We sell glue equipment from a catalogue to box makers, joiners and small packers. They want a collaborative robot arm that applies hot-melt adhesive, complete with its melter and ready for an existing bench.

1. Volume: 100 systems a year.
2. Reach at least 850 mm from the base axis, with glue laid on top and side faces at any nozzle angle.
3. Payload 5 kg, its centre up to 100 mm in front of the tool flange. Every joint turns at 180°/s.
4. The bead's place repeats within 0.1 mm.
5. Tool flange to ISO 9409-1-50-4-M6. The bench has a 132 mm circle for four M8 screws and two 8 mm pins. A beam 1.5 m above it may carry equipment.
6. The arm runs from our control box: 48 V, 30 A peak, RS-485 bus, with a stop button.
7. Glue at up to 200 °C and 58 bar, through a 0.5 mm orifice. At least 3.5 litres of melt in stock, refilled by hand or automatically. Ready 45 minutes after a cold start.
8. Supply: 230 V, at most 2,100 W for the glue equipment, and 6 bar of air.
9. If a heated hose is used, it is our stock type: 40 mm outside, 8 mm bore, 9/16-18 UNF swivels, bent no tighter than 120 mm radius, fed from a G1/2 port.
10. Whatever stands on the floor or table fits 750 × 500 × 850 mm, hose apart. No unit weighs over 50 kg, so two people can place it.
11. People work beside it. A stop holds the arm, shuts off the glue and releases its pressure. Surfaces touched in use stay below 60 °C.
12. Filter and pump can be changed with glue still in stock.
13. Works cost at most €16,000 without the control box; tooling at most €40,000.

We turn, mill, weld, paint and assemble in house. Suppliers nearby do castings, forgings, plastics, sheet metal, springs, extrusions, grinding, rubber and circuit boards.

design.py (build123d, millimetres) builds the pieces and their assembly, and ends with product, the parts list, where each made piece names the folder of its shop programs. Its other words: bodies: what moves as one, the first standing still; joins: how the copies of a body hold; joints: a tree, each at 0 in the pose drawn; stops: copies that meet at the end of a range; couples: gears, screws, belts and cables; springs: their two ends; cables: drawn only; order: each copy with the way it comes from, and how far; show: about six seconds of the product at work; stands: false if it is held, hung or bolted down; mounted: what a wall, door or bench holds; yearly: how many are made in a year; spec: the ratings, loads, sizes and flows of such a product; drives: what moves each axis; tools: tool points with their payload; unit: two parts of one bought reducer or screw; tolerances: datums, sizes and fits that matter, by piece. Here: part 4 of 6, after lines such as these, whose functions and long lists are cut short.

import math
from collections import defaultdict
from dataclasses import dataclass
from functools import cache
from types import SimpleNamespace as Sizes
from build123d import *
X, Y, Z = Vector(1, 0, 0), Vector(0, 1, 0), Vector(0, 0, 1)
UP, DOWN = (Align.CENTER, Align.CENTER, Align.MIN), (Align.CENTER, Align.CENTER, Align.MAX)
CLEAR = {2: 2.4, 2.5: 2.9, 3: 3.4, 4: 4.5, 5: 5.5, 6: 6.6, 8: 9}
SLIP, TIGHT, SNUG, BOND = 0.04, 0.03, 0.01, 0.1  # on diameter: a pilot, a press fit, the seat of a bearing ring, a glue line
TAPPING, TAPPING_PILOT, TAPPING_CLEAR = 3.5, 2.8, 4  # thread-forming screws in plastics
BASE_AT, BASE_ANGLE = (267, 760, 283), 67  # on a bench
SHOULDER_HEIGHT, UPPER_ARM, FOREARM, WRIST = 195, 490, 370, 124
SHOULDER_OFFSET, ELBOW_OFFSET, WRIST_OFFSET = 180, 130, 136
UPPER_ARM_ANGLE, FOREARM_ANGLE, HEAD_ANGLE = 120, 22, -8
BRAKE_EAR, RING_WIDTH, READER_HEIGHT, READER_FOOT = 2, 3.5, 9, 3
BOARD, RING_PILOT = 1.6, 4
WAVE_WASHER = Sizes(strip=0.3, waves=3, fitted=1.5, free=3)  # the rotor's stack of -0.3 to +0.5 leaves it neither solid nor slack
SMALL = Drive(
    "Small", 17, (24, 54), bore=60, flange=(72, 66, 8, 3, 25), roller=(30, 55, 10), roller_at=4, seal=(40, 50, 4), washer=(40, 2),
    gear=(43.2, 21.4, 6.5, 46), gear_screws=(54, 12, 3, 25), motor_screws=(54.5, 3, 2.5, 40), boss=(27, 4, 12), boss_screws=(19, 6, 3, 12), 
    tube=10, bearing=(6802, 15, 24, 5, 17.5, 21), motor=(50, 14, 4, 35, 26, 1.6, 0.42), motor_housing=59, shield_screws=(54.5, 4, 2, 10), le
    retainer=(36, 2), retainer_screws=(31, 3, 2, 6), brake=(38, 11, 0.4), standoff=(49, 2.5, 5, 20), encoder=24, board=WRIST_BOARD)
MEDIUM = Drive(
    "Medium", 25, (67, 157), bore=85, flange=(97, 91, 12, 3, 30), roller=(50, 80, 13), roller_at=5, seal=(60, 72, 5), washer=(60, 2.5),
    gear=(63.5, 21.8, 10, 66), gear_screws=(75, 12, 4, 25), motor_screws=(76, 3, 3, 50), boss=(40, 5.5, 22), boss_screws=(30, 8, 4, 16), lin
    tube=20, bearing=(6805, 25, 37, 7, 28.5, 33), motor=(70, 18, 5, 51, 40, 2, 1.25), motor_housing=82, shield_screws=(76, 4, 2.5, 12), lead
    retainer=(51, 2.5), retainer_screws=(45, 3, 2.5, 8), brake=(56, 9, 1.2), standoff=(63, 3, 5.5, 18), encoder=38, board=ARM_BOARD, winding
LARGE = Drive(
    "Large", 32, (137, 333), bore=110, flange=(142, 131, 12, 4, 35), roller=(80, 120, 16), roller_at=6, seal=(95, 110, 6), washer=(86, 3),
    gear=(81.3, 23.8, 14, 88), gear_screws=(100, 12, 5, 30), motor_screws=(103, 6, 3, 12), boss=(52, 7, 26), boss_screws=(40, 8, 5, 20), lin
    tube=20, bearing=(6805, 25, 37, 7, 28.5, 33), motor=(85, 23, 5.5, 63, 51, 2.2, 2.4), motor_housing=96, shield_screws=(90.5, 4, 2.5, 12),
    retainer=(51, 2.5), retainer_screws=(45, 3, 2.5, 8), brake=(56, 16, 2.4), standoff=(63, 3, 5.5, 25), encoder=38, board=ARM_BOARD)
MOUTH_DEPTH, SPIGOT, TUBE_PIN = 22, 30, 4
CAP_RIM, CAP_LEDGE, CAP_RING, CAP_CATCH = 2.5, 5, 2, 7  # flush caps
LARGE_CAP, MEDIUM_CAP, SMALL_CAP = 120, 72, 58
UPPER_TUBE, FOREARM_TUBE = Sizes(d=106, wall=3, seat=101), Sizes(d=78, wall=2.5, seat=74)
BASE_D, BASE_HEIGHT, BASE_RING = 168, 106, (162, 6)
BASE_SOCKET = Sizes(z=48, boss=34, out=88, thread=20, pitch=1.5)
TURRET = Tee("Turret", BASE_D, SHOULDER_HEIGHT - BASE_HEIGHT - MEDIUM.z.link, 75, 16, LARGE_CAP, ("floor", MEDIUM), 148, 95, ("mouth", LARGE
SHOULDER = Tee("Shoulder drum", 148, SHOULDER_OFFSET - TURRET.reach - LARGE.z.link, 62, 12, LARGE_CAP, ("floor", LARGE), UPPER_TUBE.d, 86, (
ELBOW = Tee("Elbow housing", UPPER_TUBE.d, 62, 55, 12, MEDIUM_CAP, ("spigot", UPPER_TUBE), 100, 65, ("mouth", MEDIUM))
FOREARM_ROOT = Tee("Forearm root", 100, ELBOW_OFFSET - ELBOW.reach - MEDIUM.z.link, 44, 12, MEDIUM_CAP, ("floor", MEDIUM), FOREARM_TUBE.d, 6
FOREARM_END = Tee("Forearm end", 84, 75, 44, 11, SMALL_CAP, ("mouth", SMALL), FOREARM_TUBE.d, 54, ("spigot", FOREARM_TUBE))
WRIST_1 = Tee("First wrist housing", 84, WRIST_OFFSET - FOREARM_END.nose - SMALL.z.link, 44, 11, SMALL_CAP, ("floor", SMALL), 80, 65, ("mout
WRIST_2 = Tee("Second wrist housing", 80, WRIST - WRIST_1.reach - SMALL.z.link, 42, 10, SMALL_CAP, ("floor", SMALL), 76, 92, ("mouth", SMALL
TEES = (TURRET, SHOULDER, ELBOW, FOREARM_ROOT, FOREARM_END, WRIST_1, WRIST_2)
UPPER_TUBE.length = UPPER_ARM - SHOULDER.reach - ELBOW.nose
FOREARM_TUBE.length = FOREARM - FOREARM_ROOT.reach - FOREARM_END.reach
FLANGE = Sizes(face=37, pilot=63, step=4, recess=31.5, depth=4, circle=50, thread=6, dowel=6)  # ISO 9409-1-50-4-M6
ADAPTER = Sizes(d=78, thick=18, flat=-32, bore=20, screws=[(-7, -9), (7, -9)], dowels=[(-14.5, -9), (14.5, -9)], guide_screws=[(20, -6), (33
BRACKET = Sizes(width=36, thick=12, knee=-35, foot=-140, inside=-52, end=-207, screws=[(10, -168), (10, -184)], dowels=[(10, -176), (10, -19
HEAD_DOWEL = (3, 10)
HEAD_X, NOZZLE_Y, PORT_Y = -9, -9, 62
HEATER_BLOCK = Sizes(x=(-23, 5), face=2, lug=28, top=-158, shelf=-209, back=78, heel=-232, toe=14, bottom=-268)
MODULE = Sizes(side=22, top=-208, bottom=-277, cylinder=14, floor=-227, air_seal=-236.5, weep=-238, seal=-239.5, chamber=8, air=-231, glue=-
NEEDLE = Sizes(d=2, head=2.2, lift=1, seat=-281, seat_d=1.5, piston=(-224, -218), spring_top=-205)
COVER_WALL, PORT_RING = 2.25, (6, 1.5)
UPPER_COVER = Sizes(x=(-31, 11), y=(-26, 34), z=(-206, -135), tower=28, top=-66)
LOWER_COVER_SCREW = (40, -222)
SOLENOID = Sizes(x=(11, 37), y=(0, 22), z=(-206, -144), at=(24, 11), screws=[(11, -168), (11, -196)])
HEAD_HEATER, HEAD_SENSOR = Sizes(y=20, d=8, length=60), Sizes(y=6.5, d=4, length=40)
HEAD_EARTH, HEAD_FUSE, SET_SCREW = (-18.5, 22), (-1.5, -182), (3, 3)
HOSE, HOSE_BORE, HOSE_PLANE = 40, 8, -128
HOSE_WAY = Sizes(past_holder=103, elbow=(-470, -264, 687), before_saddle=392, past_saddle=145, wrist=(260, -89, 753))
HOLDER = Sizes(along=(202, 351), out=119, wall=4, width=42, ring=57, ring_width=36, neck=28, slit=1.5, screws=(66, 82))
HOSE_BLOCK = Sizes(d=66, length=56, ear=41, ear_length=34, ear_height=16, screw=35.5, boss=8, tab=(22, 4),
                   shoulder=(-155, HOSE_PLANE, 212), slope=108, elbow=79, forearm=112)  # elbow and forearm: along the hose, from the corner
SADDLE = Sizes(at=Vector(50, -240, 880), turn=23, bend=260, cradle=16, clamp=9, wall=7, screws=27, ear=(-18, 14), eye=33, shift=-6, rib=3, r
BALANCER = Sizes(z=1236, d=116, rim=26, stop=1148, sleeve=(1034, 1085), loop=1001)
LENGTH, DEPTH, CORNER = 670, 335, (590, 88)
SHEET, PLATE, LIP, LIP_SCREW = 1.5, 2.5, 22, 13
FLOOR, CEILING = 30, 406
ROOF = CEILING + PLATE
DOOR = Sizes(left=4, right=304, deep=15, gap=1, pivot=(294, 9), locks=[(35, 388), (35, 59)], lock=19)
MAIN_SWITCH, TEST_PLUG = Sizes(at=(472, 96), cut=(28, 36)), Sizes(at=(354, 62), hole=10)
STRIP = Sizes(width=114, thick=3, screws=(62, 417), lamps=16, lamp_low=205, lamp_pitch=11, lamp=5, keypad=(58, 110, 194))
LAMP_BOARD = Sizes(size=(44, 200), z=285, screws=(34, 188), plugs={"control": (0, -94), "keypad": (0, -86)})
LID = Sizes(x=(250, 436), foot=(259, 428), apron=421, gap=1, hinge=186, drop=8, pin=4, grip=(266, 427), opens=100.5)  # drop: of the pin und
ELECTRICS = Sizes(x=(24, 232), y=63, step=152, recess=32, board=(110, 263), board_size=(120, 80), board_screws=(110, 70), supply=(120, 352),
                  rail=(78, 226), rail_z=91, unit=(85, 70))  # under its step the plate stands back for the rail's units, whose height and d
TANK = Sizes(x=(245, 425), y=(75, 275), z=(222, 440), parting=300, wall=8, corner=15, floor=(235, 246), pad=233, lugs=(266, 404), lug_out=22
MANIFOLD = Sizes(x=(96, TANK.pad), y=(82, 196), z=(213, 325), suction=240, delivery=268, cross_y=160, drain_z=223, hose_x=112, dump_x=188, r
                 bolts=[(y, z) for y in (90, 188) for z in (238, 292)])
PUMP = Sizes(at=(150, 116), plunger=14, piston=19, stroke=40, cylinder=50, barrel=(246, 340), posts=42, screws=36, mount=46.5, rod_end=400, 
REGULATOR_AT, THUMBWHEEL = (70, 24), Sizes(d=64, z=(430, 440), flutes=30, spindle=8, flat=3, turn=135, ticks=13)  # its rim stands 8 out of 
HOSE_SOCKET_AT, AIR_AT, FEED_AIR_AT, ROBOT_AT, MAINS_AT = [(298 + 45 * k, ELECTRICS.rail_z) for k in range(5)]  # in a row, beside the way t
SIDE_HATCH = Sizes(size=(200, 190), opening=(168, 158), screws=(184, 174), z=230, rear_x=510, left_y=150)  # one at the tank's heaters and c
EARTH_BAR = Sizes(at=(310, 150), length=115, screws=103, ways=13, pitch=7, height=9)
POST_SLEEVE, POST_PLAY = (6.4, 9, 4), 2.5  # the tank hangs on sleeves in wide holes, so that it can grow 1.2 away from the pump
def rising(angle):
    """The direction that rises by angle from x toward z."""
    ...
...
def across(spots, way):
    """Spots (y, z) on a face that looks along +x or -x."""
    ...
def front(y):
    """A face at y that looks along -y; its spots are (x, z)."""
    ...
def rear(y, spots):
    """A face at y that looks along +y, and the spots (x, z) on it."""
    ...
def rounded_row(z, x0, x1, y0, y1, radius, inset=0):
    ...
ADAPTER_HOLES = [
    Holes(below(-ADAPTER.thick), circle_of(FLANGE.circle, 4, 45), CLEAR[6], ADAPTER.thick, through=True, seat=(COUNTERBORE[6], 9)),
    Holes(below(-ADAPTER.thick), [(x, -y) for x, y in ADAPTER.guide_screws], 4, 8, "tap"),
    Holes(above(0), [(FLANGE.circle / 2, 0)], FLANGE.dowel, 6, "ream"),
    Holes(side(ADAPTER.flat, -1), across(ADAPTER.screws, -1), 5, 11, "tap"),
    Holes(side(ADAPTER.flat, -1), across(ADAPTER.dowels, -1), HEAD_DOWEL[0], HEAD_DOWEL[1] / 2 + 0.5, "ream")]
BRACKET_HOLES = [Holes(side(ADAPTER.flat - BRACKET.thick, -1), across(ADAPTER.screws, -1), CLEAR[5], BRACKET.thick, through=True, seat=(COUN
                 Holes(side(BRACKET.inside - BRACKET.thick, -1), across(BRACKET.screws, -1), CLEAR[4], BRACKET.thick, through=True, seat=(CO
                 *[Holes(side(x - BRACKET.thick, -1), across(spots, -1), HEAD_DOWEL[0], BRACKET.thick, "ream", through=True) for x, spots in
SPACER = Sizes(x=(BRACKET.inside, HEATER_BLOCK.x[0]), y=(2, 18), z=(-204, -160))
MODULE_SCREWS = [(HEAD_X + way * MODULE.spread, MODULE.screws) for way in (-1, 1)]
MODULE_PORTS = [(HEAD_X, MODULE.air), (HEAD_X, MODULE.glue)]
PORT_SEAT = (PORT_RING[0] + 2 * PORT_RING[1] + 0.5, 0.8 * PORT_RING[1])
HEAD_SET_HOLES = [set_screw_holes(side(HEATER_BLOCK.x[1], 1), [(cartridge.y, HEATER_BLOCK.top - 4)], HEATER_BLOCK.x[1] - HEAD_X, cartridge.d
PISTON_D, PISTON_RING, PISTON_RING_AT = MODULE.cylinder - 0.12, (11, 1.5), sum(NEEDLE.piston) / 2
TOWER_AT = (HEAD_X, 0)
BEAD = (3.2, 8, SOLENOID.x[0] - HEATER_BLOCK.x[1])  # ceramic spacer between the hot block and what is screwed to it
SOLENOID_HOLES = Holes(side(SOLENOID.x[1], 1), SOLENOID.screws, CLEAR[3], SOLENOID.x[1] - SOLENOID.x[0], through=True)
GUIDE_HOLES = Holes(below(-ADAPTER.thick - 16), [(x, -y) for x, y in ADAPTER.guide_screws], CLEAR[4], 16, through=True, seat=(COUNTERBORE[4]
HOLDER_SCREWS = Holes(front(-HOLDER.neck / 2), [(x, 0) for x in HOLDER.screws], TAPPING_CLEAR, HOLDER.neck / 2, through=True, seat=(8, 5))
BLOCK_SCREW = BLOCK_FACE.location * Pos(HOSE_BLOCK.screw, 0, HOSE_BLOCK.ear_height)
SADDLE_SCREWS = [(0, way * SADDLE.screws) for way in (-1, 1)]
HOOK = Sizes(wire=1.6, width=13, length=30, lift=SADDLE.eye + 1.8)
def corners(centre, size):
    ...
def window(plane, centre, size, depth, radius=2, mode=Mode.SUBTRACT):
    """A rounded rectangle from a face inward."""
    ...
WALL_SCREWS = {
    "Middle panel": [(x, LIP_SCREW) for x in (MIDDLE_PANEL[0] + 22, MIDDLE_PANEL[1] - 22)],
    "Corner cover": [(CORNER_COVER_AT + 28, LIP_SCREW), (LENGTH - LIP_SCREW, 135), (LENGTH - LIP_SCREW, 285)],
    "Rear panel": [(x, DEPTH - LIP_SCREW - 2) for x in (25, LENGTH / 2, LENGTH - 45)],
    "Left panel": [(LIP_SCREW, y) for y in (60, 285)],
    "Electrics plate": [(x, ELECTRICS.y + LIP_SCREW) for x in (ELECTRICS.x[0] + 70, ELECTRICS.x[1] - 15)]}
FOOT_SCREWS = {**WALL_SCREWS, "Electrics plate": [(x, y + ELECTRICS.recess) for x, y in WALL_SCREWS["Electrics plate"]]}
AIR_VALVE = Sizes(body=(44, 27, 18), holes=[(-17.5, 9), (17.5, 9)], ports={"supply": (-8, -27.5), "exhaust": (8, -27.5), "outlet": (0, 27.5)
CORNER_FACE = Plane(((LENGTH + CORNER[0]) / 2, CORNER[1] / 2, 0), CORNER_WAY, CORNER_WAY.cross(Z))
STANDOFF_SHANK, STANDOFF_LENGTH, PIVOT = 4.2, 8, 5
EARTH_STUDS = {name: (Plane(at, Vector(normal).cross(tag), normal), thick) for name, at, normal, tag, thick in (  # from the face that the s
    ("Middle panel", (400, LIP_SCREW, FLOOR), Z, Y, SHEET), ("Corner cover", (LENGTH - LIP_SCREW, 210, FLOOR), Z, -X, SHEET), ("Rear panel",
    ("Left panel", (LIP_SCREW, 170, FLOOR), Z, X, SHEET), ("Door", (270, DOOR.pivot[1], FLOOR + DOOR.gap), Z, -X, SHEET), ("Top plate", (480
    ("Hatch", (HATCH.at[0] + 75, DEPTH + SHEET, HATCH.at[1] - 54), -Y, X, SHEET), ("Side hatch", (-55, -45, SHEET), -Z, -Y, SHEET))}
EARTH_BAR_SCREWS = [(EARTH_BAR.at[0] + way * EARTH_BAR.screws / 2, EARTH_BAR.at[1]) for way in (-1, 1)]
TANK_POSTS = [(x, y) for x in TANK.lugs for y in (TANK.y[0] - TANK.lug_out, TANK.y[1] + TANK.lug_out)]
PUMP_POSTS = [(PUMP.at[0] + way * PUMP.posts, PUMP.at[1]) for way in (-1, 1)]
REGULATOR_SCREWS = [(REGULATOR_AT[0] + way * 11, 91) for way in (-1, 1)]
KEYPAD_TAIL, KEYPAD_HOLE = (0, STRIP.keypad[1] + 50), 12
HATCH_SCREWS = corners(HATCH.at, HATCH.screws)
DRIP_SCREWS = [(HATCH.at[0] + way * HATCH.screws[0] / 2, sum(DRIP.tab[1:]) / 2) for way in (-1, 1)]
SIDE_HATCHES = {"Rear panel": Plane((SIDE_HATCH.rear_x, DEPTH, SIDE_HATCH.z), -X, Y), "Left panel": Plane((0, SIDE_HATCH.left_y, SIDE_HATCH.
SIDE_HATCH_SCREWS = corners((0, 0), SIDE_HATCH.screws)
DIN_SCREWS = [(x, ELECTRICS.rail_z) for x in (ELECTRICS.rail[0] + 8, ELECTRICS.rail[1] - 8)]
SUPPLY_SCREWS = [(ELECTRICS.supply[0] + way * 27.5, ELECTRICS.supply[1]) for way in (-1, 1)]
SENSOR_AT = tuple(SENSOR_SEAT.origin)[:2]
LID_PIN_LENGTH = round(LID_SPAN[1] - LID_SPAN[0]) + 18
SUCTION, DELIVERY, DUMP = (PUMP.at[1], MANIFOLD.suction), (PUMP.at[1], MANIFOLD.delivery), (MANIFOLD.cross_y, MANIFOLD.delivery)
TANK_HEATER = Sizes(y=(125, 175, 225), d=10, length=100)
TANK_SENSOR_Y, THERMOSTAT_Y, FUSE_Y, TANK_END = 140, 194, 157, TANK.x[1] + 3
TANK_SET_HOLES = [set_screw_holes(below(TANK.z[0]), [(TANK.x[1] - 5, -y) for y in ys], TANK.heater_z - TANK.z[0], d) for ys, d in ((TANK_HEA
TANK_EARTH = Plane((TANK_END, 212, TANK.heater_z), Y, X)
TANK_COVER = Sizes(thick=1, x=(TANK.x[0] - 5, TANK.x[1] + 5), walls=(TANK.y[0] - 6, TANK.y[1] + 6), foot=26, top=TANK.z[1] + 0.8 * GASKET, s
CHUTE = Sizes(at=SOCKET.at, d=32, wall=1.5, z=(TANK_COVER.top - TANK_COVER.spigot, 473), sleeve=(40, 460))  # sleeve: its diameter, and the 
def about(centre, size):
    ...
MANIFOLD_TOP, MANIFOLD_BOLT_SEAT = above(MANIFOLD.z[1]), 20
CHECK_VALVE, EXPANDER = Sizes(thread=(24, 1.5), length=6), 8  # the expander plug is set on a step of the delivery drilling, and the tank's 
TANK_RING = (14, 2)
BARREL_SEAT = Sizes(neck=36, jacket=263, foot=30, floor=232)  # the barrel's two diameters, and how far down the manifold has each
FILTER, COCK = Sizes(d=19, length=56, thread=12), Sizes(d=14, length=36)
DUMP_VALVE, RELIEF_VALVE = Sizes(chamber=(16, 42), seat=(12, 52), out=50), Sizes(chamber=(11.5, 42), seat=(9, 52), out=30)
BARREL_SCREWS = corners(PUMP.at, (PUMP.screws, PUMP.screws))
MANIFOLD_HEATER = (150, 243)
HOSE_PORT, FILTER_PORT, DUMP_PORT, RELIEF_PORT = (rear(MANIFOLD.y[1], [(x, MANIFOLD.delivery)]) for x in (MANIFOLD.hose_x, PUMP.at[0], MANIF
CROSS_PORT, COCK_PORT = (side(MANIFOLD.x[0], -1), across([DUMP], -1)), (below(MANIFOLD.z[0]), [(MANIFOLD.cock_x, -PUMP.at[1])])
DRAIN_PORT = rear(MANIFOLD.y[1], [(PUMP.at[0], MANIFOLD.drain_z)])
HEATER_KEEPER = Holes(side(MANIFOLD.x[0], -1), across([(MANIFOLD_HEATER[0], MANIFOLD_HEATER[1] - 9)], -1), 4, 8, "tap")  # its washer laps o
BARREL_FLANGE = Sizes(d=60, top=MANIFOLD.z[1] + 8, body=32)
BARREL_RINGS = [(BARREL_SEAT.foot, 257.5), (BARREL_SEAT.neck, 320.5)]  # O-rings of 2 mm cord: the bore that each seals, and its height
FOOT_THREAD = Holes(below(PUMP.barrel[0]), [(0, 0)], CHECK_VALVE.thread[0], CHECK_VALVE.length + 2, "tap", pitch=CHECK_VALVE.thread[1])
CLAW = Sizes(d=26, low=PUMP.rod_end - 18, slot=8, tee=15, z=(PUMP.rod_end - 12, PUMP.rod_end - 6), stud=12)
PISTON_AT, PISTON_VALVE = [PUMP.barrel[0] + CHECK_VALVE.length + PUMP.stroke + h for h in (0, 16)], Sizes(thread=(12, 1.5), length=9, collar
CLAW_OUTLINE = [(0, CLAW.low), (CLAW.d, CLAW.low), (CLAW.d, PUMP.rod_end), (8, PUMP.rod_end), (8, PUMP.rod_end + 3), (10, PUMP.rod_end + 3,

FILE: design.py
def make_pump_coupling():
    """The plunger's head floats 0.75 each way in its T-slot, so the cylinder puts no side load on the barrel."""
    with BuildPart() as claw:
        revolve(half(CLAW_OUTLINE), Axis.Z)
        block(about(0, 2 * CLAW.d), about(0, CLAW.slot), (CLAW.low, CLAW.z[0]), Mode.SUBTRACT)
        block(about(0, 2 * CLAW.d), about(0, CLAW.tee), CLAW.z, Mode.SUBTRACT)
    return claw.part


CYLINDER_FOOT = ROOF + PUMP.plate[2]
CYLINDER_TOP = CYLINDER_FOOT + 106 + PUMP.stroke
CYLINDER_HOLES = [Holes(below(CYLINDER_FOOT), corners((0, 0), (PUMP.mount, PUMP.mount)), 8, 16, "tap")]
ROD_HOLES = [Holes(below(PUMP.rod_end), [(0, 0)], 10, 15, "tap")]


def make_pump_plate():
    """Carries the air cylinder over the top plate's opening; the screws of the two pump posts hold it."""
    top, (*size, thick) = above(CYLINDER_FOOT), PUMP.plate
    with BuildPart() as plate:
        window(top, PUMP.at, size, thick, 6, Mode.ADD)
        drill(Holes(top, PUMP_POSTS, CLEAR[6], thick, through=True), Holes(top, corners(PUMP.at, (PUMP.mount, PUMP.mount)), CLEAR[8], thick, through=True), Holes(top, [PUMP.at], 32, thick, through=True))
    return plate.part


def make_air_motor():
    """A double-acting cylinder with its reversing valve on top."""
    foot = CYLINDER_FOOT
    with BuildPart() as cylinder:
        extrude(rounded_row(foot, -32, 32, -32, 32, 6), 30)
        rod(Plane.XY, PUMP.cylinder + 6, foot + 30, CYLINDER_TOP - 30)
        extrude(rounded_row(CYLINDER_TOP - 30, -32, 32, -32, 32, 6), 30)
        extrude(rounded_row(CYLINDER_TOP, -36, 30, -16, 12, 3), 32)
        rod(Plane.XY, 20.1, foot, foot + 30, Mode.SUBTRACT)
        rod(Plane.XY, PUMP.cylinder, foot + 30, foot + 50 + PUMP.stroke, Mode.SUBTRACT)
        drill(*CYLINDER_HOLES)
    return cylinder.part


def make_air_piston():
    low, high = (CYLINDER_FOOT + PUMP.stroke + h for h in (30, 50))
    with BuildPart() as piston:
        spin([(0, PUMP.rod_end), (20, PUMP.rod_end), (20, low), (PUMP.cylinder - 0.1, low), (PUMP.cylinder - 0.1, high), (0, high)])
        drill(*ROD_HOLES)
    return piston.part


POST_HEX, POST_THREAD = 13, stud_thread(6, -2, -10)
POST_LENGTHS = {"Post": ROOF + TANK_COVER.thick - POST_SLEEVE[2] - TANK.parting, "Pump post": CEILING - MANIFOLD.z[1]}


def post_outline(name):
    return [(0, -10), (6, -10, 0.6), (6, -2, 0), (4.6, -2), (4.6, 0), (16, 0, 0), (16, POST_LENGTHS[name], 0), (0, POST_LENGTHS[name])]


def post_holes(name):
    return [Holes(above(POST_LENGTHS[name]), [(0, 0)], 6, 14, "tap")]


def make_post(name):
    with BuildPart() as post:
        revolve(half(post_outline(name)), Axis.Z)
        extrude(hexagon(POST_HEX, -10), POST_LENGTHS[name] + 10, mode=Mode.INTERSECT)
        drill(*post_holes(name))
    return post.part


def make_air_valve():
    """A spool valve with its coil and plug, two push-in fittings and a silencer."""
    (length, width, thick), (lead_x, lead_y) = AIR_VALVE.body, AIR_VALVE.lead
    with BuildPart() as valve:
        Box(length, width, thick, align=UP)
        block((length / 2, lead_x + 18), about(0, 22), (1, thick - 1))
        block(about(lead_x, 16), (0, lead_y), (1, thick - 1))
        for x, y in AIR_VALVE.ports.values():
            rod(facing((x, 0, thick / 2), Y), 12, 0, y)
        drill(Holes(above(thick), AIR_VALVE.holes, CLEAR[3], thick, through=True))
    return valve.part


THERMOSTAT_THREAD = stud_thread(4, 0, -6)


def make_thermostat(reset):
    """Its two tabs lie in insulating shrouds."""
    with BuildPart() as thermostat:
        spin([(0, -6), (4, -6), (4, 0), (16, 0), (16, 12), (0, 12)])
        with Locations((-5, 0, 15), (5, 0, 15)):
            Box(3, 8, 6)
        if reset:
            rod(Plane.XY, 4, 12, 20)
    return thermostat.part


def make_regulator():
    """With its angle bracket; the spindle points down."""
    (x, y), bonnet = REGULATOR_AT, facing((*REGULATOR_AT, 0), Z)
    with BuildPart() as regulator:
        spin(ring(THUMBWHEEL.spindle + 2.1, 28, THUMBWHEEL.z[1] + 4, 456), bonnet)
        block((x - 20, x + 20), (y - 14, y + 26), (456, 500))
        block((x - 18, x + 18), (y + 26, y + 42), (456, 458))
        block((x - 18, x + 18), (y + 40, y + 42), (ROOF, 458))
        block((x - 18, x + 18), (y + 40, REGULATOR_SCREWS[0][1] + 8), (ROOF, ROOF + 2))
        drill(Holes(above(ROOF + 2), REGULATOR_SCREWS, CLEAR[4], 2, through=True))
    return regulator.part


SPINDLE_HOLES = [Holes(below(THUMBWHEEL.z[0]), [(0, 0)], 3, 8, "tap")]


def spindle_section(play):
    with BuildSketch(above(THUMBWHEEL.z[0])) as section:
        Circle(THUMBWHEEL.spindle / 2 + play)
        with Locations((THUMBWHEEL.flat + play, 0)):
            Rectangle(THUMBWHEEL.spindle, THUMBWHEEL.spindle, align=(Align.MIN, Align.CENTER), mode=Mode.SUBTRACT)
    return section.sketch


def make_regulator_spindle():
    low, top = THUMBWHEEL.z
    with BuildPart() as spindle:
        extrude(spindle_section(0), top - low)
        rod(Plane.XY, THUMBWHEEL.spindle + 2, top, 456)
        drill(*SPINDLE_HOLES)
    return spindle.part


def make_thumbwheel():
    """Sets the pump's air from outside, with 8 N at its rim; a tick for each half bar is read against the hood's edge."""
    w, (low, top) = THUMBWHEEL, THUMBWHEEL.z
    with BuildPart() as wheel:
        spin(ring(0, w.d, low, top), sharp=False)
        with Locations((0, 0, low)), PolarLocations(w.d / 2 + 0.8, w.flutes):
            Cylinder(2, top - low, align=UP, mode=Mode.SUBTRACT)
        with Locations((0, 0, top)), PolarLocations(w.d / 2 - 5, w.ticks, -90 - w.turn, 2 * w.turn, endpoint=True):
            Box(5, 0.8, 1, mode=Mode.SUBTRACT)
        extrude(spindle_section(0.1), top - low, mode=Mode.SUBTRACT)
    return wheel.part


# ================================================================ Melter: bought electrics
SUPPLY_HOLES = [Holes(below(0), [(x - ELECTRICS.supply[0], 0) for x, _ in SUPPLY_SCREWS], 3, 5, "tap")]


def make_power_supply():
    with BuildPart() as supply:
        Box(99, 82, 30, align=UP)
        block((36, 50), (-41, 41), (14, 30), Mode.SUBTRACT)
        with Locations((-6, 0, 30)), GridLocations(8, 1, 9, 1):
            Box(3, 60, 2, mode=Mode.SUBTRACT)
        drill(*SUPPLY_HOLES)
    return supply.part


def make_relay():
    with BuildPart() as relay:
        Box(45, 58, 24, align=UP)
        with Locations((0, -26, 3), (0, 26, 3)):
            Box(11, 14, 21, align=UP, mode=Mode.SUBTRACT)
        with Locations((0, 0, 24)), GridLocations(28, 44, 2, 2):
            Cylinder(3.5, 2, align=UP)
        drill(Holes(above(3), [(0, -24), (0, 24)], CLEAR[4], 3, through=True))
    return relay.part


def make_din_rail():
    span = (ELECTRICS.rail[1] - ELECTRICS.rail[0]) / 2
    with BuildPart() as rail:  # EN 60715, 35 x 7.5
        block((-span, span), (-13.5, 13.5), (0, 7.5))
        block((-span, span), (-17.5, 17.5), (6.5, 7.5))
        block((-span, span), (-12.5, 12.5), (1, 7.5), Mode.SUBTRACT)
        drill(Holes(above(1), [(x - sum(ELECTRICS.rail) / 2, 0) for x, _ in DIN_SCREWS], CLEAR[4], 1, through=True))
    return rail.part


def make_rail_unit(width, poles):
    """Terminals, a breaker or a module that snaps on the rail."""
    (height, depth), shoulder = ELECTRICS.unit, 7.5 + 44
    with BuildPart() as unit:
        block(about(0, width), about(0, height), (7.5, shoulder))
        block(about(0, width), about(0, 45), (shoulder, 7.5 + depth))
        for way in (-1, 1):
            with BuildSketch(side(-width / 2, 1)):
                Polygon(*[(way * y, z) for y, z in ((17.6, 7.5), (17.6, 6.5), (16.9, 6.5), (18.2, 3.5), (19.4, 3.5), (19.4, 7.5))], align=None)
            extrude(amount=width, dir=X)
        with Locations((0, 0, shoulder)), GridLocations(width / poles, height - 20, poles, 2):
            Cylinder(2, 8, mode=Mode.SUBTRACT)
    return unit.part


FITTING_THREAD = stud_thread(20, 0, -9, 1.5)
LOCK_NUT_THREAD = [{"male": False, "d": 20, "pitch": 1.5, "from": (0, 0, 0), "to": (0, 0, 4)}]


def make_panel_fitting(length, bore):
    """A gland, bulkhead union or socket with an M20 x 1.5 stem."""
    with BuildPart() as fitting:
        spin([(0, -9), (20, -9), (20, 0), (22, 0), (22, length - 4), (16, length), (0, length)])
        extrude(hexagon(24, 0), 5)
        rod(Plane.XY, bore, -9, length, Mode.SUBTRACT)
    return fitting.part


def make_grommet(hole, wall):
    with BuildPart() as grommet:
        spin([(hole - 6, -wall - 2.5), (hole - 1, -wall - 2.5), (hole + 2, -wall - 0.5), (hole + 2, -wall), (hole, -wall), (hole, 0), (hole + 4, 0), (hole + 4, 2), (hole - 6, 2)])
    return grommet.part


EARTH_WAYS = [EARTH_BAR.at[0] + (k - (EARTH_BAR.ways - 1) / 2) * EARTH_BAR.pitch for k in range(EARTH_BAR.ways)]


def make_earth_bar():
    (x, y), top = EARTH_BAR.at, above(FLOOR + EARTH_BAR.height)
    with BuildPart() as bar:
        block((x - EARTH_BAR.length / 2, x + EARTH_BAR.length / 2), (y - 4, y + 4), (FLOOR, FLOOR + EARTH_BAR.height))
        with Locations(*[(way, y, FLOOR + EARTH_BAR.height) for way in EARTH_WAYS]):
            Cylinder(2.5, 3, align=UP)
        drill(Holes(top, EARTH_BAR_SCREWS, CLEAR[4], EARTH_BAR.height, through=True))
    return bar.part


def make_earth_tag():
    with BuildPart() as tag:
        with BuildSketch():
            Circle(4.5)
            Rectangle(5, 10, align=(Align.CENTER, Align.MAX))
            Circle(2.15, mode=Mode.SUBTRACT)
        extrude(amount=1)
        rod(facing((0, -9, 2.5), -Y), 5, 0, 9)
    return tag.part


def make_lid_pin():
    with BuildPart() as pin:
        spin(ring(0, LID.pin, 0, LID_PIN_LENGTH))
    return pin.part


# ================================================================ Assembly: every copy is placed in the step that fits it
PLACES, BODIES, JOINS, STANDARD = defaultdict(list), defaultdict(list), [], {}
HERE, FLIPPED = Location(), Rot(180, 0, 0)
SCREW_KINDS = {"Cap screw": "ISO4762 M", "Button screw": "ISO7380 M", "Tapping screw": "TAPPING "}


def numbers(vector):
    return [round(v, 4) for v in Vector(vector)]


def point(frame, at=(0, 0, 0)):
    return (frame * Pos(Vector(at))).position


def heading(frame, way=Z):
    return point(frame, way) - frame.position


def standard(name, what, **more):
    STANDARD[name] = {"bought": what, **more}
    return name


def o_ring(bore, cord):
    return standard(f"O-ring {bore}x{cord}", f"ORING {bore}x{cord}", material="rubber FKM")


def dowel(d, length):
    return standard(f"Dowel {d}x{length}", f"ISO2338 {d}x{length}")


def set_screw():
    return standard("Set screw M{}x{}".format(*SET_SCREW), "ISO4026 M{}x{}".format(*SET_SCREW))


def set_screw_places(holes):
    return holes.places(holes.depth - 1 + SLIP / 2 - SET_SCREW[1])


def spots_on(face, spots, lift=0):
    return [face.location * Pos(x, y, lift) for x, y in spots]


def turned_over(places):
    return [at * FLIPPED for at in places]


class Bench:
    """A run of assembly steps in one frame. What is fitted belongs to the bench's body, unless another is named."""

    def __init__(self, frame, body, steps=None):
        self.frame, self.body, self.steps = frame, body, [] if steps is None else steps

    def aside(self, frame=HERE, body=None):
        """A bench for a group that is built first and then fitted as one."""
        return Bench(self.frame * frame, body or self.body)

    def place(self, piece, at=HERE, body=None, **joins):
        PLACES[piece].append(self.frame * at)
        name = f"{piece}-{len(PLACES[piece])}"
        BODIES[body or self.body].append(name)
        JOINS.extend([name, other, how] for how, others in joins.items() for other in ([others] if isinstance(others, str) else others))
        return name

    def step(self, copies, way=None, travel=0, **how):
        self.steps.append({"put": copies, **({"from": numbers(heading(self.frame, way)), "travel": round(travel, 1)} if way else {}), **how})
        return copies

    def fit(self, piece, way=None, travel=0, at=HERE, body=None, **joins):
        return self.step([self.place(piece, at, body, **joins)], way, travel)[0]

    def fit_all(self, piece, places, travel, way=Z, body=None, **joins):
        """Like pieces that come along their own axis."""
        return self.step([self.place(piece, at, body, **joins) for at in places], heading(places[0], way), travel)

    def screw(self, d, length, places, kind="Cap screw", clear=5, body=None):
        name = standard(f"{kind} {SCREW_KINDS[kind].split(' ')[1]}{d}x{length}", f"{SCREW_KINDS[kind]}{d}x{length}")
        return self.fit_all(name, places, length + clear, body=body)

    def set_screws(self, *patterns):
        for holes in patterns:
            self.fit_all(set_screw(), set_screw_places(holes), holes.depth + 5)

    def clinch(self, d, places, sheet):
        return self.fit_all(standard(f"Press nut M{d}", f"CLINCH M{d}"), places, 5, press=sheet)

    def take(self, name, group, way=None, travel=0, **how):
        self.steps.append({"group": name, "steps": group.steps})
        self.step(["@" + name], way, travel, **how)


# ---------------------------------------------------------------- The arm's frames
ARM = Location(BASE_AT, (0, 0, BASE_ANGLE))
UPPER_WAY, FOREARM_WAY = rising(UPPER_ARM_ANGLE), rising(FOREARM_ANGLE)
AT_SHOULDER = Vector(0, -SHOULDER_OFFSET, SHOULDER_HEIGHT)
AT_ELBOW = AT_SHOULDER + UPPER_WAY * UPPER_ARM
AT_ROOT = AT_ELBOW + Y * ELBOW_OFFSET
AT_END = AT_ROOT + FOREARM_WAY * FOREARM
AT_WRIST_1 = AT_END - Y * WRIST_OFFSET
AT_WRIST_2 = AT_WRIST_1 + X * WRIST
FRAME = {t: Plane(*axes).location for t, axes in {
    TURRET: (Z * SHOULDER_HEIGHT, -Y, Z), SHOULDER: (AT_SHOULDER, UPPER_WAY, -Y), ELBOW: (AT_ELBOW, Y, UPPER_WAY), FOREARM_ROOT: (AT_ROOT, FOREARM_WAY, Y),
    FOREARM_END: (AT_END, -FOREARM_WAY, Y), WRIST_1: (AT_WRIST_1, X, -Y), WRIST_2: (AT_WRIST_2, -Z, X)}.items()}
BASE_FRAME, HALF_TURN = Rot(0, 0, 90), Rot(0, 0, 180)
HEAD_FRAME = Location(AT_WRIST_2 - Z * (WRIST_2.reach + FLANGE.face), (0, 0, HEAD_ANGLE))


def output_frame(t):
    return FRAME[t] * t.run_face.offset(t.run_end[1].z.link).location * FLIPPED


def axis(name, drive, on, moves, fixed, output, way, limits, cable):
    """fixed and output: the drive's frame on the two links. cable: the corners (x, z) of the harness before it reaches the drive's board; None for z is the board's level."""
    return Sizes(name=name, drive=drive, on=on, moves=moves, fixed=fixed, output=output, way=way, limits=limits, cable=cable)


# The ranges of the bare arm. With head, hose and holders on, and beside the melter, the controller is set to less
TURNS, ELBOW_BEND, ELBOW_LIMIT = [-360, 360], UPPER_ARM_ANGLE - FOREARM_ANGLE, 160
AXES = [
    axis("waist", MEDIUM, "base", "turret", BASE_FRAME * BASE_TOP.location * HALF_TURN, output_frame(TURRET), Z, TURNS,
         [(9 - BASE_SOCKET.out, BASE_SOCKET.z - BASE_HEIGHT), (-48, BASE_SOCKET.z - BASE_HEIGHT), (-48, None)]),
    axis("shoulder", LARGE, "turret", "upper arm", FRAME[TURRET] * TURRET.branch_face.location, output_frame(SHOULDER), Y, TURNS, [(-50, -TURRET.reach), (-42, None)]),
    axis("elbow", MEDIUM, "upper arm", "forearm", FRAME[ELBOW] * ELBOW.branch_face.location, output_frame(FOREARM_ROOT), Y, [-ELBOW_LIMIT - ELBOW_BEND, ELBOW_LIMIT - ELBOW_BEND],
         [(-UPPER_ARM, -ELBOW.reach), (-160, -ELBOW.reach), (-90, None)]),
    axis("wrist tilt", SMALL, "forearm", "first wrist", FRAME[FOREARM_END] * FOREARM_END.run_face.location * HALF_TURN, output_frame(WRIST_1), Y, TURNS,
         [(-FOREARM, -FOREARM_END.nose), (-120, -FOREARM_END.nose), (-60, None)]),
    axis("wrist swing", SMALL, "first wrist", "second wrist", FRAME[WRIST_1] * WRIST_1.branch_face.location, output_frame(WRIST_2), X, TURNS, [(-31.5, -WRIST_1.reach), (-31.5, None)]),
    axis("flange", SMALL, "second wrist", "head", FRAME[WRIST_2] * WRIST_2.branch_face.location, HEAD_FRAME * Pos(0, 0, FLANGE.face) * FLIPPED, Z, TURNS, [(-40, -WRIST_2.reach), (-28, None)])]


def build_motor(drive, a):
    """The motor with its wave generator; its brake comes later, so that the rotor still turns by hand."""
    j, z, size, rotor = a.drive, a.drive.z, a.drive.name, a.name + " rotor"
    bench, number = drive.aside(), j.bearing[0]

    def bearing(on, at):
        rings = [standard(f"Bearing {number} {side} ring", f"BEARING {number}") for side in ("outer", "inner")]
        return [on.place(rings[0], Pos(0, 0, at)), on.place(rings[1], Pos(0, 0, at), rotor)]

    housing = bench.fit(f"{size} motor housing")
    front_bearing = bench.step(bearing(bench, z.wall), -Z, 45)
    bench.fit(f"Retainer {number}", -Z, 45, Pos(0, 0, z.wall))
    bench.screw(*j.retainer_screws[2:], motor_housing_holes(j)[0].places())
    a.stator, _ = bench.step([bench.place(f"{size} stator", glue=housing), bench.place(f"{size} windings")], -Z, 45)
    spindle = bench.aside(body=rotor)
    shaft = spindle.fit(f"{size} rotor shaft")
    spindle.fit(f"{size} tail bush", -Z, 12, press=shaft)
    a.rotor = spindle.fit(f"{size} rotor", Z, 60, glue=shaft)
    bench.take(f"{a.name} spindle", spindle, -Z, 70)
    cover = bench.aside()
    cover.fit(f"{size} end shield")
    cover.fit(f"Wave washer {number}", Z, 12, Pos(0, 0, z.rear_bearing - WAVE_WASHER.fitted))
    rear_bearing = cover.step(bearing(cover, z.rear_bearing), Z, 12)
    bench.take(f"{a.name} shield", cover, -Z, 40)
    JOINS.extend([[front_bearing[0], housing, "press"], [front_bearing[1], shaft, "press"], [rear_bearing[1], shaft, "press"]])
    bench.screw(*j.shield_screws[2:], end_shield_holes(j)[0].places())
    a.generator = bench.fit(f"{size} wave generator", Z, 20, body=rotor, press=shaft)
    return bench, shaft


def build_drive(arm, a):
    """The cartridge of one joint, built and run in on the bench. The two splines are meshed first, while the cup is round; the wave generator is turned into them last, on the finished motor.
    Its glue is retaining compound, which the generator's seat gets too, and every screw goes in with threadlocker.
    Flange sealant on both faces of the circular spline, the sealed rotor bearings, the lip seal and the V-ring shut the grease in."""
    j, z, size, rotor = a.drive, a.drive.z, a.drive.name, a.name + " rotor"
    bench = arm.aside(a.fixed, a.on)
    bench.fit(f"{size} circular spline")
    bench.fit(f"{size} gear housing", Z, 15)
    bench.screw(*j.gear_screws[2:], gear_housing_holes(j)[0].places(), clear=8)

    output = bench.aside()
    turning = Bench(arm.frame * a.output, a.moves, output.steps)
    a.bearing_housing = output.fit(f"{size} bearing housing")
    output.fit(f"{size} outer shim", -Z, 20)
    output.step([output.place(f"{size} roller bearing outer ring"), turning.place(f"{size} roller bearing inner ring")], -Z, 25)
    output.fit(f"{size} lip seal", Z, 12, press=a.bearing_housing)
    turning.fit(f"{size} bearing shim", Z, 12)
    a.hub = turning.fit(f"{size} output hub", Z, 45)
    tube = turning.fit(f"{size} cable tube", -Z, 35, glue=a.hub)
    turning.fit(f"{size} clamp washer", -Z, 10 - z.output_ring)
    a.flexspline = turning.fit(f"{size} flexspline", -Z, 10 - z.output_ring)
    turning.screw(*j.boss_screws[2:], boss_holes(j).places(), clear=35)
    turning.fit(f"{size} V-ring", -Z, z.spline + 15 - z.output_ring, press=tube)
    turning.fit(dowel(j.link_floor[2], 2 * j.link_floor[2]), Z, 12, Pos(j.link_screws[0] / 2, 0, z.hub - j.link_floor[2] - 0.5), press=a.hub)
    bench.take(f"{a.name} output", output, Z, 15 - z.output_ring)

    motor, shaft = build_motor(bench, a)
    bench.take(f"{a.name} motor", motor, -Z, z.spline + 10 - z.output_ring)
    bench.screw(*j.motor_screws[2:], spots_on(below(z.motor - motor_collar(j) if motor_collar(j) else z.brake), bolt_circle(j.motor_screws)))
    bench.step([bench.place(f"{size} brake"), bench.place(f"{size} brake disc", body=rotor, glue=shaft)], -Z, 35)
    bench.fit_all(f"{size} standoff", spots_on(below(z.brake - BRAKE_EAR), circle_of(j.standoff[0], 3)), 25)
    bench.fit(f"{size} motor encoder ring", -Z, 20, body=rotor, glue=shaft)
    tail = Bench(turning.frame, a.moves, bench.steps)
    tail.fit(f"{size} output encoder ring", -Z, 15, glue=tube)
    tail.fit(f"{size} tube liner", -Z, z.roller + 10 - z.output_ring, glue=tube)
    bench.fit(f"{size} encoder reader", -Z, 20)
    bench.screw(2, 6, spots_on(*reader_holes(j, z.reader - READER_FOOT)), clear=10)
    bench.fit(j.board[0], -Z, 15, below(z.board).location)
    bench.screw(j.standoff[1], 6, spots_on(below(z.board - BOARD), circle_of(j.standoff[0], 3)))
    return bench


def mount_drive(arm, a, housing, seam_ring):
    j, mouth = a.drive, Bench(arm.frame * a.fixed, a.on, arm.steps)
    pin = j.flange[3]
    mouth.fit(dowel(pin, 2 * pin), Z, 12, Pos(j.flange[1] / 2, 0, -pin), press=housing + "-1")
    mouth.take(f"{a.name} drive", build_drive(arm, a), Z, 15 - j.z.board)
    mouth.screw(*j.flange[3:], bearing_housing_holes(j)[0].places())
    mouth.fit(seam_ring, Z, 40, glue="Base-1" if a.on == "base" else a.bearing_housing)


def mount_housing(arm, a, t):
    j, link = a.drive, Bench(arm.frame * FRAME[t], a.moves, arm.steps)
    link.fit(t.name, Z, t.skirt + 15)
    link.screw(*j.link_screws[2:], turned_over(floor_holes(t.run_face, j)[0].places(j.link_floor[0])), clear=t.nose + t.tail)


HOLDER_WAY = (rising(UPPER_ARM_ANGLE + 90) * math.sqrt(HOLDER.out ** 2 - (HOSE_PLANE + SHOULDER_OFFSET) ** 2) + Y * (HOSE_PLANE + SHOULDER_OFFSET)).normalized()
HOLDER_FRAMES = {f"{name} hose holder": Plane(AT_SHOULDER + UPPER_WAY * along, HOLDER_WAY, UPPER_WAY).location for name, along in zip(("lower", "upper"), HOLDER.along)}


def mount_tube(arm, body, name, tube, near, far):
    """The tube is bonded on the spigots of two housings and pinned to each."""
    start = FRAME[near] * near.branch_face.location
    link = Bench(arm.frame * Plane(start.position, Y, heading(start)).location, body, arm.steps)
    copy = link.fit(name, Z, SPIGOT + 10, glue=near.name + "-1")
    if tube is UPPER_TUBE:  # the holders are sprung open and laid round tube and hose when the arm is finished
        for frame in HOLDER_FRAMES.values():
            strap = Bench(arm.frame * frame, body, arm.steps)
            strap.fit("Hose holder", Z, tube.length, clamp=copy)
            strap.screw(TAPPING, 22, HOLDER_SCREWS.places(), "Tapping screw", 10)
    link.step([arm.place(far.name, FRAME[far], body, glue=copy)], Z, SPIGOT + 10)
    link.fit_all(dowel(TUBE_PIN, 8), [at * Pos(0, 0, -8) for at in link_tube_holes(tube)[0].places()], 12, press=copy)


CAPS = {LARGE_CAP: "Large cap", MEDIUM_CAP: "Medium cap", SMALL_CAP: "Small cap"}


def close_housing(arm, body, name, frame, cap):
    seat = Bench(arm.frame * frame, body, arm.steps)
    seat.fit(CAPS[cap] + " seal", Z, 8, Pos(0, 0, CAP_GROOVE / 2 - CAP_RIM))
    seat.fit(CAPS[cap], Z, 15, snap=name + "-1")

def build_arm(steps):
    arm = Bench(ARM, "base", steps)
    waist, shoulder, elbow, tilt, swing, flange = AXES
    arm.fit("Base", Z, 20, BASE_FRAME)
    arm.fit_all("Base socket", [BASE_FRAME * BASE_SIDE.location], 15)
    mouths = ("Base", *[t.name for t in (TURRET, ELBOW, FOREARM_END, WRIST_1, WRIST_2)])
    for a, mouth, seam_ring, t in zip(AXES, mouths, SEAM_RINGS, (TURRET, SHOULDER, FOREARM_ROOT, WRIST_1, WRIST_2, None)):
        mount_drive(arm, a, mouth, seam_ring)
        if t:
            mount_housing(arm, a, t)
        if a is shoulder:
            mount_tube(arm, a.moves, "Upper arm tube", UPPER_TUBE, SHOULDER, ELBOW)
        if a is elbow:
            mount_tube(arm, a.moves, "Forearm tube", FOREARM_TUBE, FOREARM_ROOT, FOREARM_END)
    tool = Bench(ARM * flange.output, flange.moves, steps)
    tool.fit("Tool flange", Z, 15)
    tool.screw(*SMALL.link_screws[2:], TOOL_FLANGE_HOLES[0].places(), clear=15)
    close_housing(arm, "base", "Base", BASE_FRAME * BASE_BOTTOM.location, LARGE_CAP)
    for t, a in zip(TEES, (waist, shoulder, shoulder, elbow, elbow, tilt, swing)):
        close_housing(arm, a.moves, t.name, FRAME[t] * t.cap_face.location, t.cap)


# ---------------------------------------------------------------- Head and hose kit
VALVE_AT, PORT_AT = Pos(HEAD_X, NOZZLE_Y, 0), Pos(HEAD_X, PORT_Y, HEATER_BLOCK.shelf)
PLUG_AT = Pos(*SOLENOID.at, SOLENOID.z[1])


def build_valve(head):
    valve = head.aside(VALVE_AT)
    body = valve.fit("Valve body")
    valve.fit("Air seal", Z, 35, press=body)
    valve.fit("Needle seal", -Z, 50, press=body)
    valve.fit("Seal sleeve", -Z, 40)
    mover = valve.aside(body="needle")
    needle = mover.fit("Needle")
    mover.fit("Valve piston", Z, 10, press=needle)
    mover.fit(o_ring(*PISTON_RING), Z, 10, Pos(0, 0, PISTON_RING_AT))
    valve.take("needle", mover, Z, 80)
    valve.fit("Valve spring", Z, 20, Pos(0, 0, NEEDLE.piston[1]))
    valve.fit("Valve cap", Z, 15)
    valve.fit("Nozzle", -Z, 12)
    return valve


def build_head(steps):
    flange = Bench(ARM * HEAD_FRAME, "head", steps)
    flange.fit(dowel(FLANGE.dowel, 10), -Z, 10, Pos(FLANGE.circle / 2, 0, -5), press="Tool flange-1")
    adapter = flange.fit("Flange adapter", -Z, 12)
    flange.screw(FLANGE.thread, 16, ADAPTER_HOLES[0].places(), clear=12)
    flange.fit("Cable guide", -Z, 10)
    flange.screw(4, 16, GUIDE_HOLES.places(), clear=10)
    head = flange.aside()
    heater = head.fit("Heater block")
    head.fit_all(o_ring(*PORT_RING), spots_on(front(HEATER_BLOCK.face), MODULE_PORTS, -PORT_SEAT[1] / 2), 5)
    head.take("valve", build_valve(head), -Y, 15)
    head.screw(3, 30, spots_on(front(HEATER_BLOCK.face), MODULE_SCREWS, MODULE.side))
    head.fit("Head heater", Z, HEAD_HEATER.length + 5, Pos(HEAD_X, HEAD_HEATER.y, HEATER_BLOCK.top))
    head.fit("Temperature sensor", Z, HEAD_SENSOR.length + 5, Pos(HEAD_X, HEAD_SENSOR.y, HEATER_BLOCK.top))
    head.set_screws(*HEAD_SET_HOLES)
    head.fit_all("Thermal fuse", [front(HEATER_BLOCK.face).location * Pos(*HEAD_FUSE, 0) * Rot(0, 0, 90)], 10)
    head.fit("Earth tag", Z, 5, Pos(*HEAD_EARTH, HEATER_BLOCK.top))
    head.screw(4, 6, [Pos(*HEAD_EARTH, HEATER_BLOCK.top + 1)], "Button screw")
    head.fit("Head nipple", Z, 15, PORT_AT)
    head.fit("Hose end", Z, 15, PORT_AT)  # both ends belong to the hose, which is screwed on last
    faces = [(side(x, way), across([LOWER_COVER_SCREW], way)) for x, way in zip(HEATER_BLOCK.x, (-1, 1))]
    for face in faces:
        head.fit_all("Ceramic spacer", spots_on(*face), 5)
    head.fit("Lower head cover", -Z, 90)
    for face in faces:
        head.screw(3, 14, spots_on(*face, BEAD[2] + COVER_WALL + 0.3), "Button screw")
    head.fit("Air elbow", X, 15, Plane((HEATER_BLOCK.x[1], SOLENOID.at[1], MODULE.air), Y, X).location)
    cover = head.fit("Upper head cover", Z, 100)
    head.fit_all("Ceramic spacer", spots_on(side(HEATER_BLOCK.x[1], 1), SOLENOID.screws), 8)
    head.fit("Head connector", Z, 12, Pos(*TOWER_AT, UPPER_COVER.top), snap=cover)
    head.step([head.place("Solenoid valve"), head.place("Valve plug", PLUG_AT), head.place("Plug boot", PLUG_AT)], X, 15)
    head.screw(3, 40, SOLENOID_HOLES.places())
    pin = dowel(*HEAD_DOWEL)

    def pins(bench, x, spots, into):
        bench.fit_all(pin, spots_on(side(x, -1), across(spots, -1), -HEAD_DOWEL[1] / 2), 10, press=into)

    pins(head, SPACER.x[1], BRACKET.dowels, heater)
    pins(head, SPACER.x[0], BRACKET.dowels, head.fit("Thermal spacer", -X, 15))
    head.fit("Head bracket", -X, 15)
    head.screw(4, 45, BRACKET_HOLES[1].places(), clear=8)
    pins(flange, ADAPTER.flat, ADAPTER.dowels, adapter)
    flange.take("head", head, -X, 100)
    flange.screw(5, 16, BRACKET_HOLES[0].places(), clear=8)


def hose_corners():
    """From the upper holder to the corner behind the wrist."""
    holder, crest = point(HOLDER_FRAMES["upper hose holder"], X * HOLDER.out), Z * (SADDLE.bend / math.cos(math.radians(SADDLE.cradle)) - SADDLE.bend)
    over_saddle = crest - rising(SADDLE.cradle) * HOSE_WAY.before_saddle, crest, crest + rising(-SADDLE.cradle) * HOSE_WAY.past_saddle
    return [holder, holder + UPPER_WAY * HOSE_WAY.past_holder, Vector(HOSE_WAY.elbow), *[point(SADDLE_AT, at) for at in over_saddle], Vector(HOSE_WAY.wrist)]


def block_frame(start, way, along=0):
    """A block sits on a straight run of the hose."""
    return Plane(start + way.normalized() * along, way.cross(Y), way).location


SADDLE_AT = Pos(SADDLE.at) * Rot(0, 0, SADDLE.turn)
HOSE_CORNERS = hose_corners()
BLOCK_FRAMES = {"shoulder hose block": block_frame(Vector(HOSE_BLOCK.shoulder), rising(HOSE_BLOCK.slope)),
                "elbow hose block": block_frame(HOSE_CORNERS[1], HOSE_CORNERS[2] - HOSE_CORNERS[1], HOSE_BLOCK.elbow),
                "forearm hose block": block_frame(HOSE_CORNERS[3], HOSE_CORNERS[4] - HOSE_CORNERS[3], HOSE_BLOCK.forearm)}
HOOK_AT = SADDLE_AT * Pos(SADDLE.shift, 0, HOOK.lift)
SLEEVE = (4.3, 6, SADDLE.ear[1] - SADDLE.ear[0])


def on_rope(z):
    return Pos(HOOK_AT.position.X, HOOK_AT.position.Y, z)


def build_hose_kit(steps):
    for body, frame in BLOCK_FRAMES.items():
        clamp = Bench(ARM * frame, body, steps)
        clamp.fit("Hose block", Y, 30)
        clamp.fit("Hose block", -Y, 30, HALF_TURN)
        for turn in (HERE, HALF_TURN):
            clamp.screw(TAPPING, 25, [turn * BLOCK_SCREW], "Tapping screw", 12)
    saddle = Bench(ARM * SADDLE_AT, "saddle", steps)
    saddle.fit("Saddle", Z, 30)
    saddle.fit_all("Saddle sleeve", spots_on(above(SADDLE.ear[0]), SADDLE_SCREWS), 20)
    clamp = saddle.fit("Saddle clamp", Z, 30)
    saddle.screw(4, 50, spots_on(above(SADDLE.ear[1] + 6), SADDLE_SCREWS))
    saddle.fit_all(standard("Locking nut M4", "ISO10511 M4"), spots_on(below(SADDLE.ear[0] - 6), [(x, -y) for x, y in SADDLE_SCREWS]), 8)
    rope = Bench(ARM, "saddle", steps)
    eye = rope.fit("Rope eye", Z, 10, on_rope(BALANCER.loop) * Rot(0, 0, SADDLE.turn))
    rope.step([lanyard := rope.place("Lanyard", HOOK_AT, linked=eye)], in_place="threaded")
    rope.step([rope.place("Rope link", HOOK_AT, linked=[clamp, lanyard])], in_place="opened")
    rope.fit("Balancer", Z, 10, on_rope(BALANCER.z), "base")
    rope.fit("Rope stop", -Z, 10, on_rope(BALANCER.stop), "base")


# ---------------------------------------------------------------- Melter
PUMP_AT, (OUTLET,) = Pos(*PUMP.at, 0), spots_on(*HOSE_PORT)
RAIL_UNITS = {"Contactor": (101, 18, 2), "Terminal row": (129, 36, 6), "Circuit breaker": (166, 36, 2), "Valve booster": (197, 23, 3)}  # place, width, poles
REAR_FITTINGS = {"Mains inlet": (MAINS_AT, 30, 12), "Air inlet": (AIR_AT, 22, 8), "Hose socket": (HOSE_SOCKET_AT, 30, 12), "Feed air outlet": (FEED_AIR_AT, 22, 6), "Robot socket": (ROBOT_AT, 18, 10)}  # place, length, bore
LOCKS = {f"{name} lock": spots_on(front(0), [at])[0] for name, at in zip(("upper", "lower"), DOOR.locks)}


def earth(bench, panel, sheet):
    """A clinch stud of its own, on a spot that is masked from the paint, with tag and locking nut."""
    face, thick = EARTH_STUDS[panel]
    bench.fit_all(standard("Earth stud", "STUD M4x10"), [face.location], 12, -Z, press=sheet)
    bench.fit_all("Earth tag", [face.offset(thick).location], 10)
    bench.fit_all(standard("Locking nut M4", "ISO10511 M4"), [face.offset(thick + 1).location], 10)


def build_wall(melter, name):
    wall = melter.aside()
    panel = wall.fit(name)
    wall.clinch(4, spots_on(above(FLOOR + SHEET), FOOT_SCREWS[name]), panel)
    wall.clinch(4, turned_over(spots_on(above(CEILING - SHEET), WALL_SCREWS[name])), panel)
    if name in EARTH_STUDS:
        earth(wall, name, panel)
    if name in SIDE_HATCHES:
        wall.clinch(4, turned_over(spots_on(SIDE_HATCHES[name], SIDE_HATCH_SCREWS, -SHEET)), panel)
    return wall, panel


def screw_from_below(melter, d, length, z, spots, kind="Button screw"):
    return melter.screw(d, length, turned_over(spots_on(above(z), spots)), kind)


def stand_off(bench, face, spots, sheet):
    """Clinch standoffs, flush with the face, that stand out on its far side."""
    bench.fit_all(standard("Board standoff", f"STANDOFF M3x{STANDOFF_LENGTH}"), turned_over(spots_on(face, spots)), 12, -Z, press=sheet)


def build_walls(melter):
    walls = {name: build_wall(melter, name) for name in ("Middle panel", "Corner cover", "Rear panel")}
    wall, panel = walls["Middle panel"]
    wall.fit_all("Main switch", spots_on(front(0), [MAIN_SWITCH.at]), 35, snap=panel)
    wall.fit_all("Hole plug", spots_on(front(0), [TEST_PLUG.at]), 10, snap=panel)
    wall, panel = walls["Corner cover"]
    screws = corners((0, LAMP_BOARD.z), LAMP_BOARD.screws)
    wall.clinch(5, turned_over(spots_on(CORNER_FACE, [(0, z) for z in STRIP.screws], -SHEET)), panel)
    wall.fit_all("Keypad grommet", spots_on(CORNER_FACE, [KEYPAD_TAIL]), 10, snap=panel)
    stand_off(wall, CORNER_FACE, screws, panel)
    wall.fit_all("Lamp board", spots_on(CORNER_FACE, [(0, LAMP_BOARD.z)], -STANDOFF_LENGTH - BOARD), 10, -Z)
    wall.screw(3, 6, turned_over(spots_on(CORNER_FACE, screws, -STANDOFF_LENGTH - BOARD)))
    wall, panel = walls["Rear panel"]
    wall.clinch(4, spots_on(front(DEPTH - SHEET), HATCH_SCREWS + DRIP_SCREWS), panel)
    for fitting, (at, _, _) in REAR_FITTINGS.items():
        wall.fit_all(fitting, spots_on(*rear(DEPTH, [at])), 15)
        wall.fit_all("Lock nut", spots_on(front(DEPTH - SHEET), [at]), 12)
    for name, (wall, _) in walls.items():
        melter.take(name.lower(), wall, Y if name == "Rear panel" else Z, 40)
        screw_from_below(melter, 4, 8, FLOOR - PLATE, FOOT_SCREWS[name])


def build_pump(top):
    pump = top.aside(PUMP_AT)
    barrel = pump.fit("Pump barrel")
    for d, z in BARREL_RINGS[::-1]:
        pump.fit(o_ring(d - 4, 2), -Z, z - PUMP.barrel[0] + 5, Pos(0, 0, z))
    pump.fit("Rod seal", Z, 20, press=barrel)
    pump.step([pump.place("Spiral ring")], in_place="wound")
    mover = pump.aside(body="plunger")
    mover.fit("Plunger")
    mover.fit_all("Piston valve", [below(PISTON_AT[0]).location], 15)
    pump.take("plunger", mover, -Z, CLAW.z[1] - PUMP.barrel[0] + 5)
    pump.fit_all("Check valve", [FOOT_THREAD.face.location], 10)
    pump.fit("Pump coupling", X, 30, body="plunger")
    return pump


def build_manifold(tank):
    bench, pad = tank.aside(), side(MANIFOLD.x[1], 1)
    manifold = bench.fit("Manifold")
    bench.fit_all("Expander plug", spots_on(pad, [DELIVERY], -EXPANDER), EXPANDER + 5, press=manifold)
    bench.fit_all(o_ring(*TANK_RING), spots_on(pad, [SUCTION, DUMP], -0.4 * TANK_RING[1]), 5)
    for piece, port, travel in (("Screw plug", CROSS_PORT, 12), ("Drain valve", DRAIN_PORT, 15), ("Shut-off cock", COCK_PORT, COCK.length + 5), ("Filter", FILTER_PORT, FILTER.length + 5),
                                ("Relief valve", RELIEF_PORT, RELIEF_VALVE.seat[1] + 5), ("Dump valve", DUMP_PORT, DUMP_VALVE.seat[1] + 5), ("Outlet nipple", HOSE_PORT, 15), ("Hose end", HOSE_PORT, 15)):
        bench.fit_all(piece, spots_on(*port), travel)
    bench.fit_all("Pump post", spots_on(MANIFOLD_TOP, PUMP_POSTS), 15)
    return bench


def build_tank(top):
    tank = top.aside()
    casting = tank.fit("Tank")
    tank.fit_all("Earth tag", [TANK_EARTH.location], 5)
    tank.screw(4, 6, [TANK_EARTH.offset(1).location], "Button screw")
    for y, turn in zip(TANK.y, (HERE, HALF_TURN)):  # stuck on with silicone that bears 250 C
        tank.fit_all("Side insulation", [Pos(sum(TANK.x) / 2, y, 0) * turn], 40, -Y, glue=casting)
    tank.fit("End insulation", X, 15, glue=casting)
    tank.fit("Floor insulation", -Z, 15, glue=casting)
    tank.fit("Wall insulation", -X, 15, glue=casting)
    tank.fit_all("Post", spots_on(above(TANK.parting), TANK_POSTS), 15)
    tank.take("manifold", build_manifold(tank), -X, 20)
    for face, way in (("floor", -Z), ("top", Z), ("side", -X), ("front", -Y)):
        tank.fit(f"Manifold {face} insulation", way, 40, glue="Manifold-1")
    tank.screw(6, 30, spots_on(side(MANIFOLD.x[1] - MANIFOLD_BOLT_SEAT, -1), across(MANIFOLD.bolts, -1)), clear=MANIFOLD.x[1] - MANIFOLD.x[0])
    return tank


def fit_heaters(melter):
    """Heaters, sensor and cut-outs go in through the side hatches, the way that they are changed."""
    end, to_hatch = side(TANK_END, 1), X * (SIDE_HATCH.rear_x - TANK_END)

    def through_hatch(piece, places, *moves):
        for at in places:
            melter.step([melter.place(piece, at)], path=[numbers(move) for move in (*moves, Y * (DEPTH + 30 - at.position.Y))])

    through_hatch("Tank heater", spots_on(end, [(y, TANK.heater_z) for y in TANK_HEATER.y]), X * (TANK_HEATER.length + 15))
    for piece, y in (("Temperature sensor", TANK_SENSOR_Y), ("Thermostat", THERMOSTAT_Y), ("Thermal fuse", FUSE_Y)):
        through_hatch(piece, spots_on(end, [(y, TANK.heater_z)]), to_hatch)
    for holes in TANK_SET_HOLES:
        through_hatch(set_screw(), set_screw_places(holes), -Z * 30, to_hatch)
    melter.fit_all("Tank heater", spots_on(side(MANIFOLD.x[0], -1), across([MANIFOLD_HEATER], -1)), MANIFOLD.x[0] + TANK_HEATER.length + 5)
    melter.fit_all(standard("Wide washer M4", "ISO7093 M4"), HEATER_KEEPER.places(), MANIFOLD.x[0] + 5)
    melter.screw(4, 8, HEATER_KEEPER.places(-1), "Button screw", MANIFOLD.x[0] + 5)


def build_tank_cover(top):
    cover = top.aside()
    sheet = cover.fit("Tank cover")
    for half_collar in ("Front collar", "Rear collar"):
        cover.fit(half_collar, Z, 10, weld=sheet)
    chute = cover.fit("Feed chute", Z, 10, Pos(*CHUTE.at, 0), weld=sheet)
    cover.fit("Probe grommet", Z, 10, Pos(*SENSOR_AT, TANK_COVER.top + TANK_COVER.thick), snap=sheet)
    cover.fit("Cover insulation", Z, 50, glue=sheet)
    cover.fit("Chute sleeve", Z, 20, press=chute)
    return cover


def fit_pump(melter):
    """The pump goes in from above when tank and manifold hang in the cabinet, and is drawn the same way."""
    melter.take("pump", build_pump(melter), Z, ROOF - BARREL_SEAT.floor + 5)
    melter.screw(5, 16, spots_on(above(BARREL_FLANGE.top), BARREL_SCREWS), clear=ROOF - BARREL_FLANGE.top)
    motor = melter.aside()
    motor.fit("Pump plate")
    motor.step([motor.place("Air motor", PUMP_AT), motor.place("Air piston", PUMP_AT, "plunger")], Z, 20)
    screw_from_below(motor, 8, 16, ROOF, corners(PUMP.at, (PUMP.mount, PUMP.mount)))
    melter.take("air motor", motor, Z, 30)  # its rod is turned onto the coupling's stud
    melter.screw(6, 16, spots_on(above(CYLINDER_FOOT), PUMP_POSTS), "Button screw")


def build_regulator(top):
    regulator, at = top.aside(), Pos(*REGULATOR_AT, 0)
    regulator.step([regulator.place("Regulator"), regulator.place("Regulator spindle", at, "thumbwheel")])
    wheel = Bench(regulator.frame * at, "thumbwheel", regulator.steps)
    wheel.fit("Thumbwheel", -Z, 12)
    wheel.fit_all(standard("Wide washer M3", "ISO7093 M3"), SPINDLE_HOLES[0].places(), 5)
    wheel.screw(3, 6, SPINDLE_HOLES[0].places(-0.8))
    return regulator
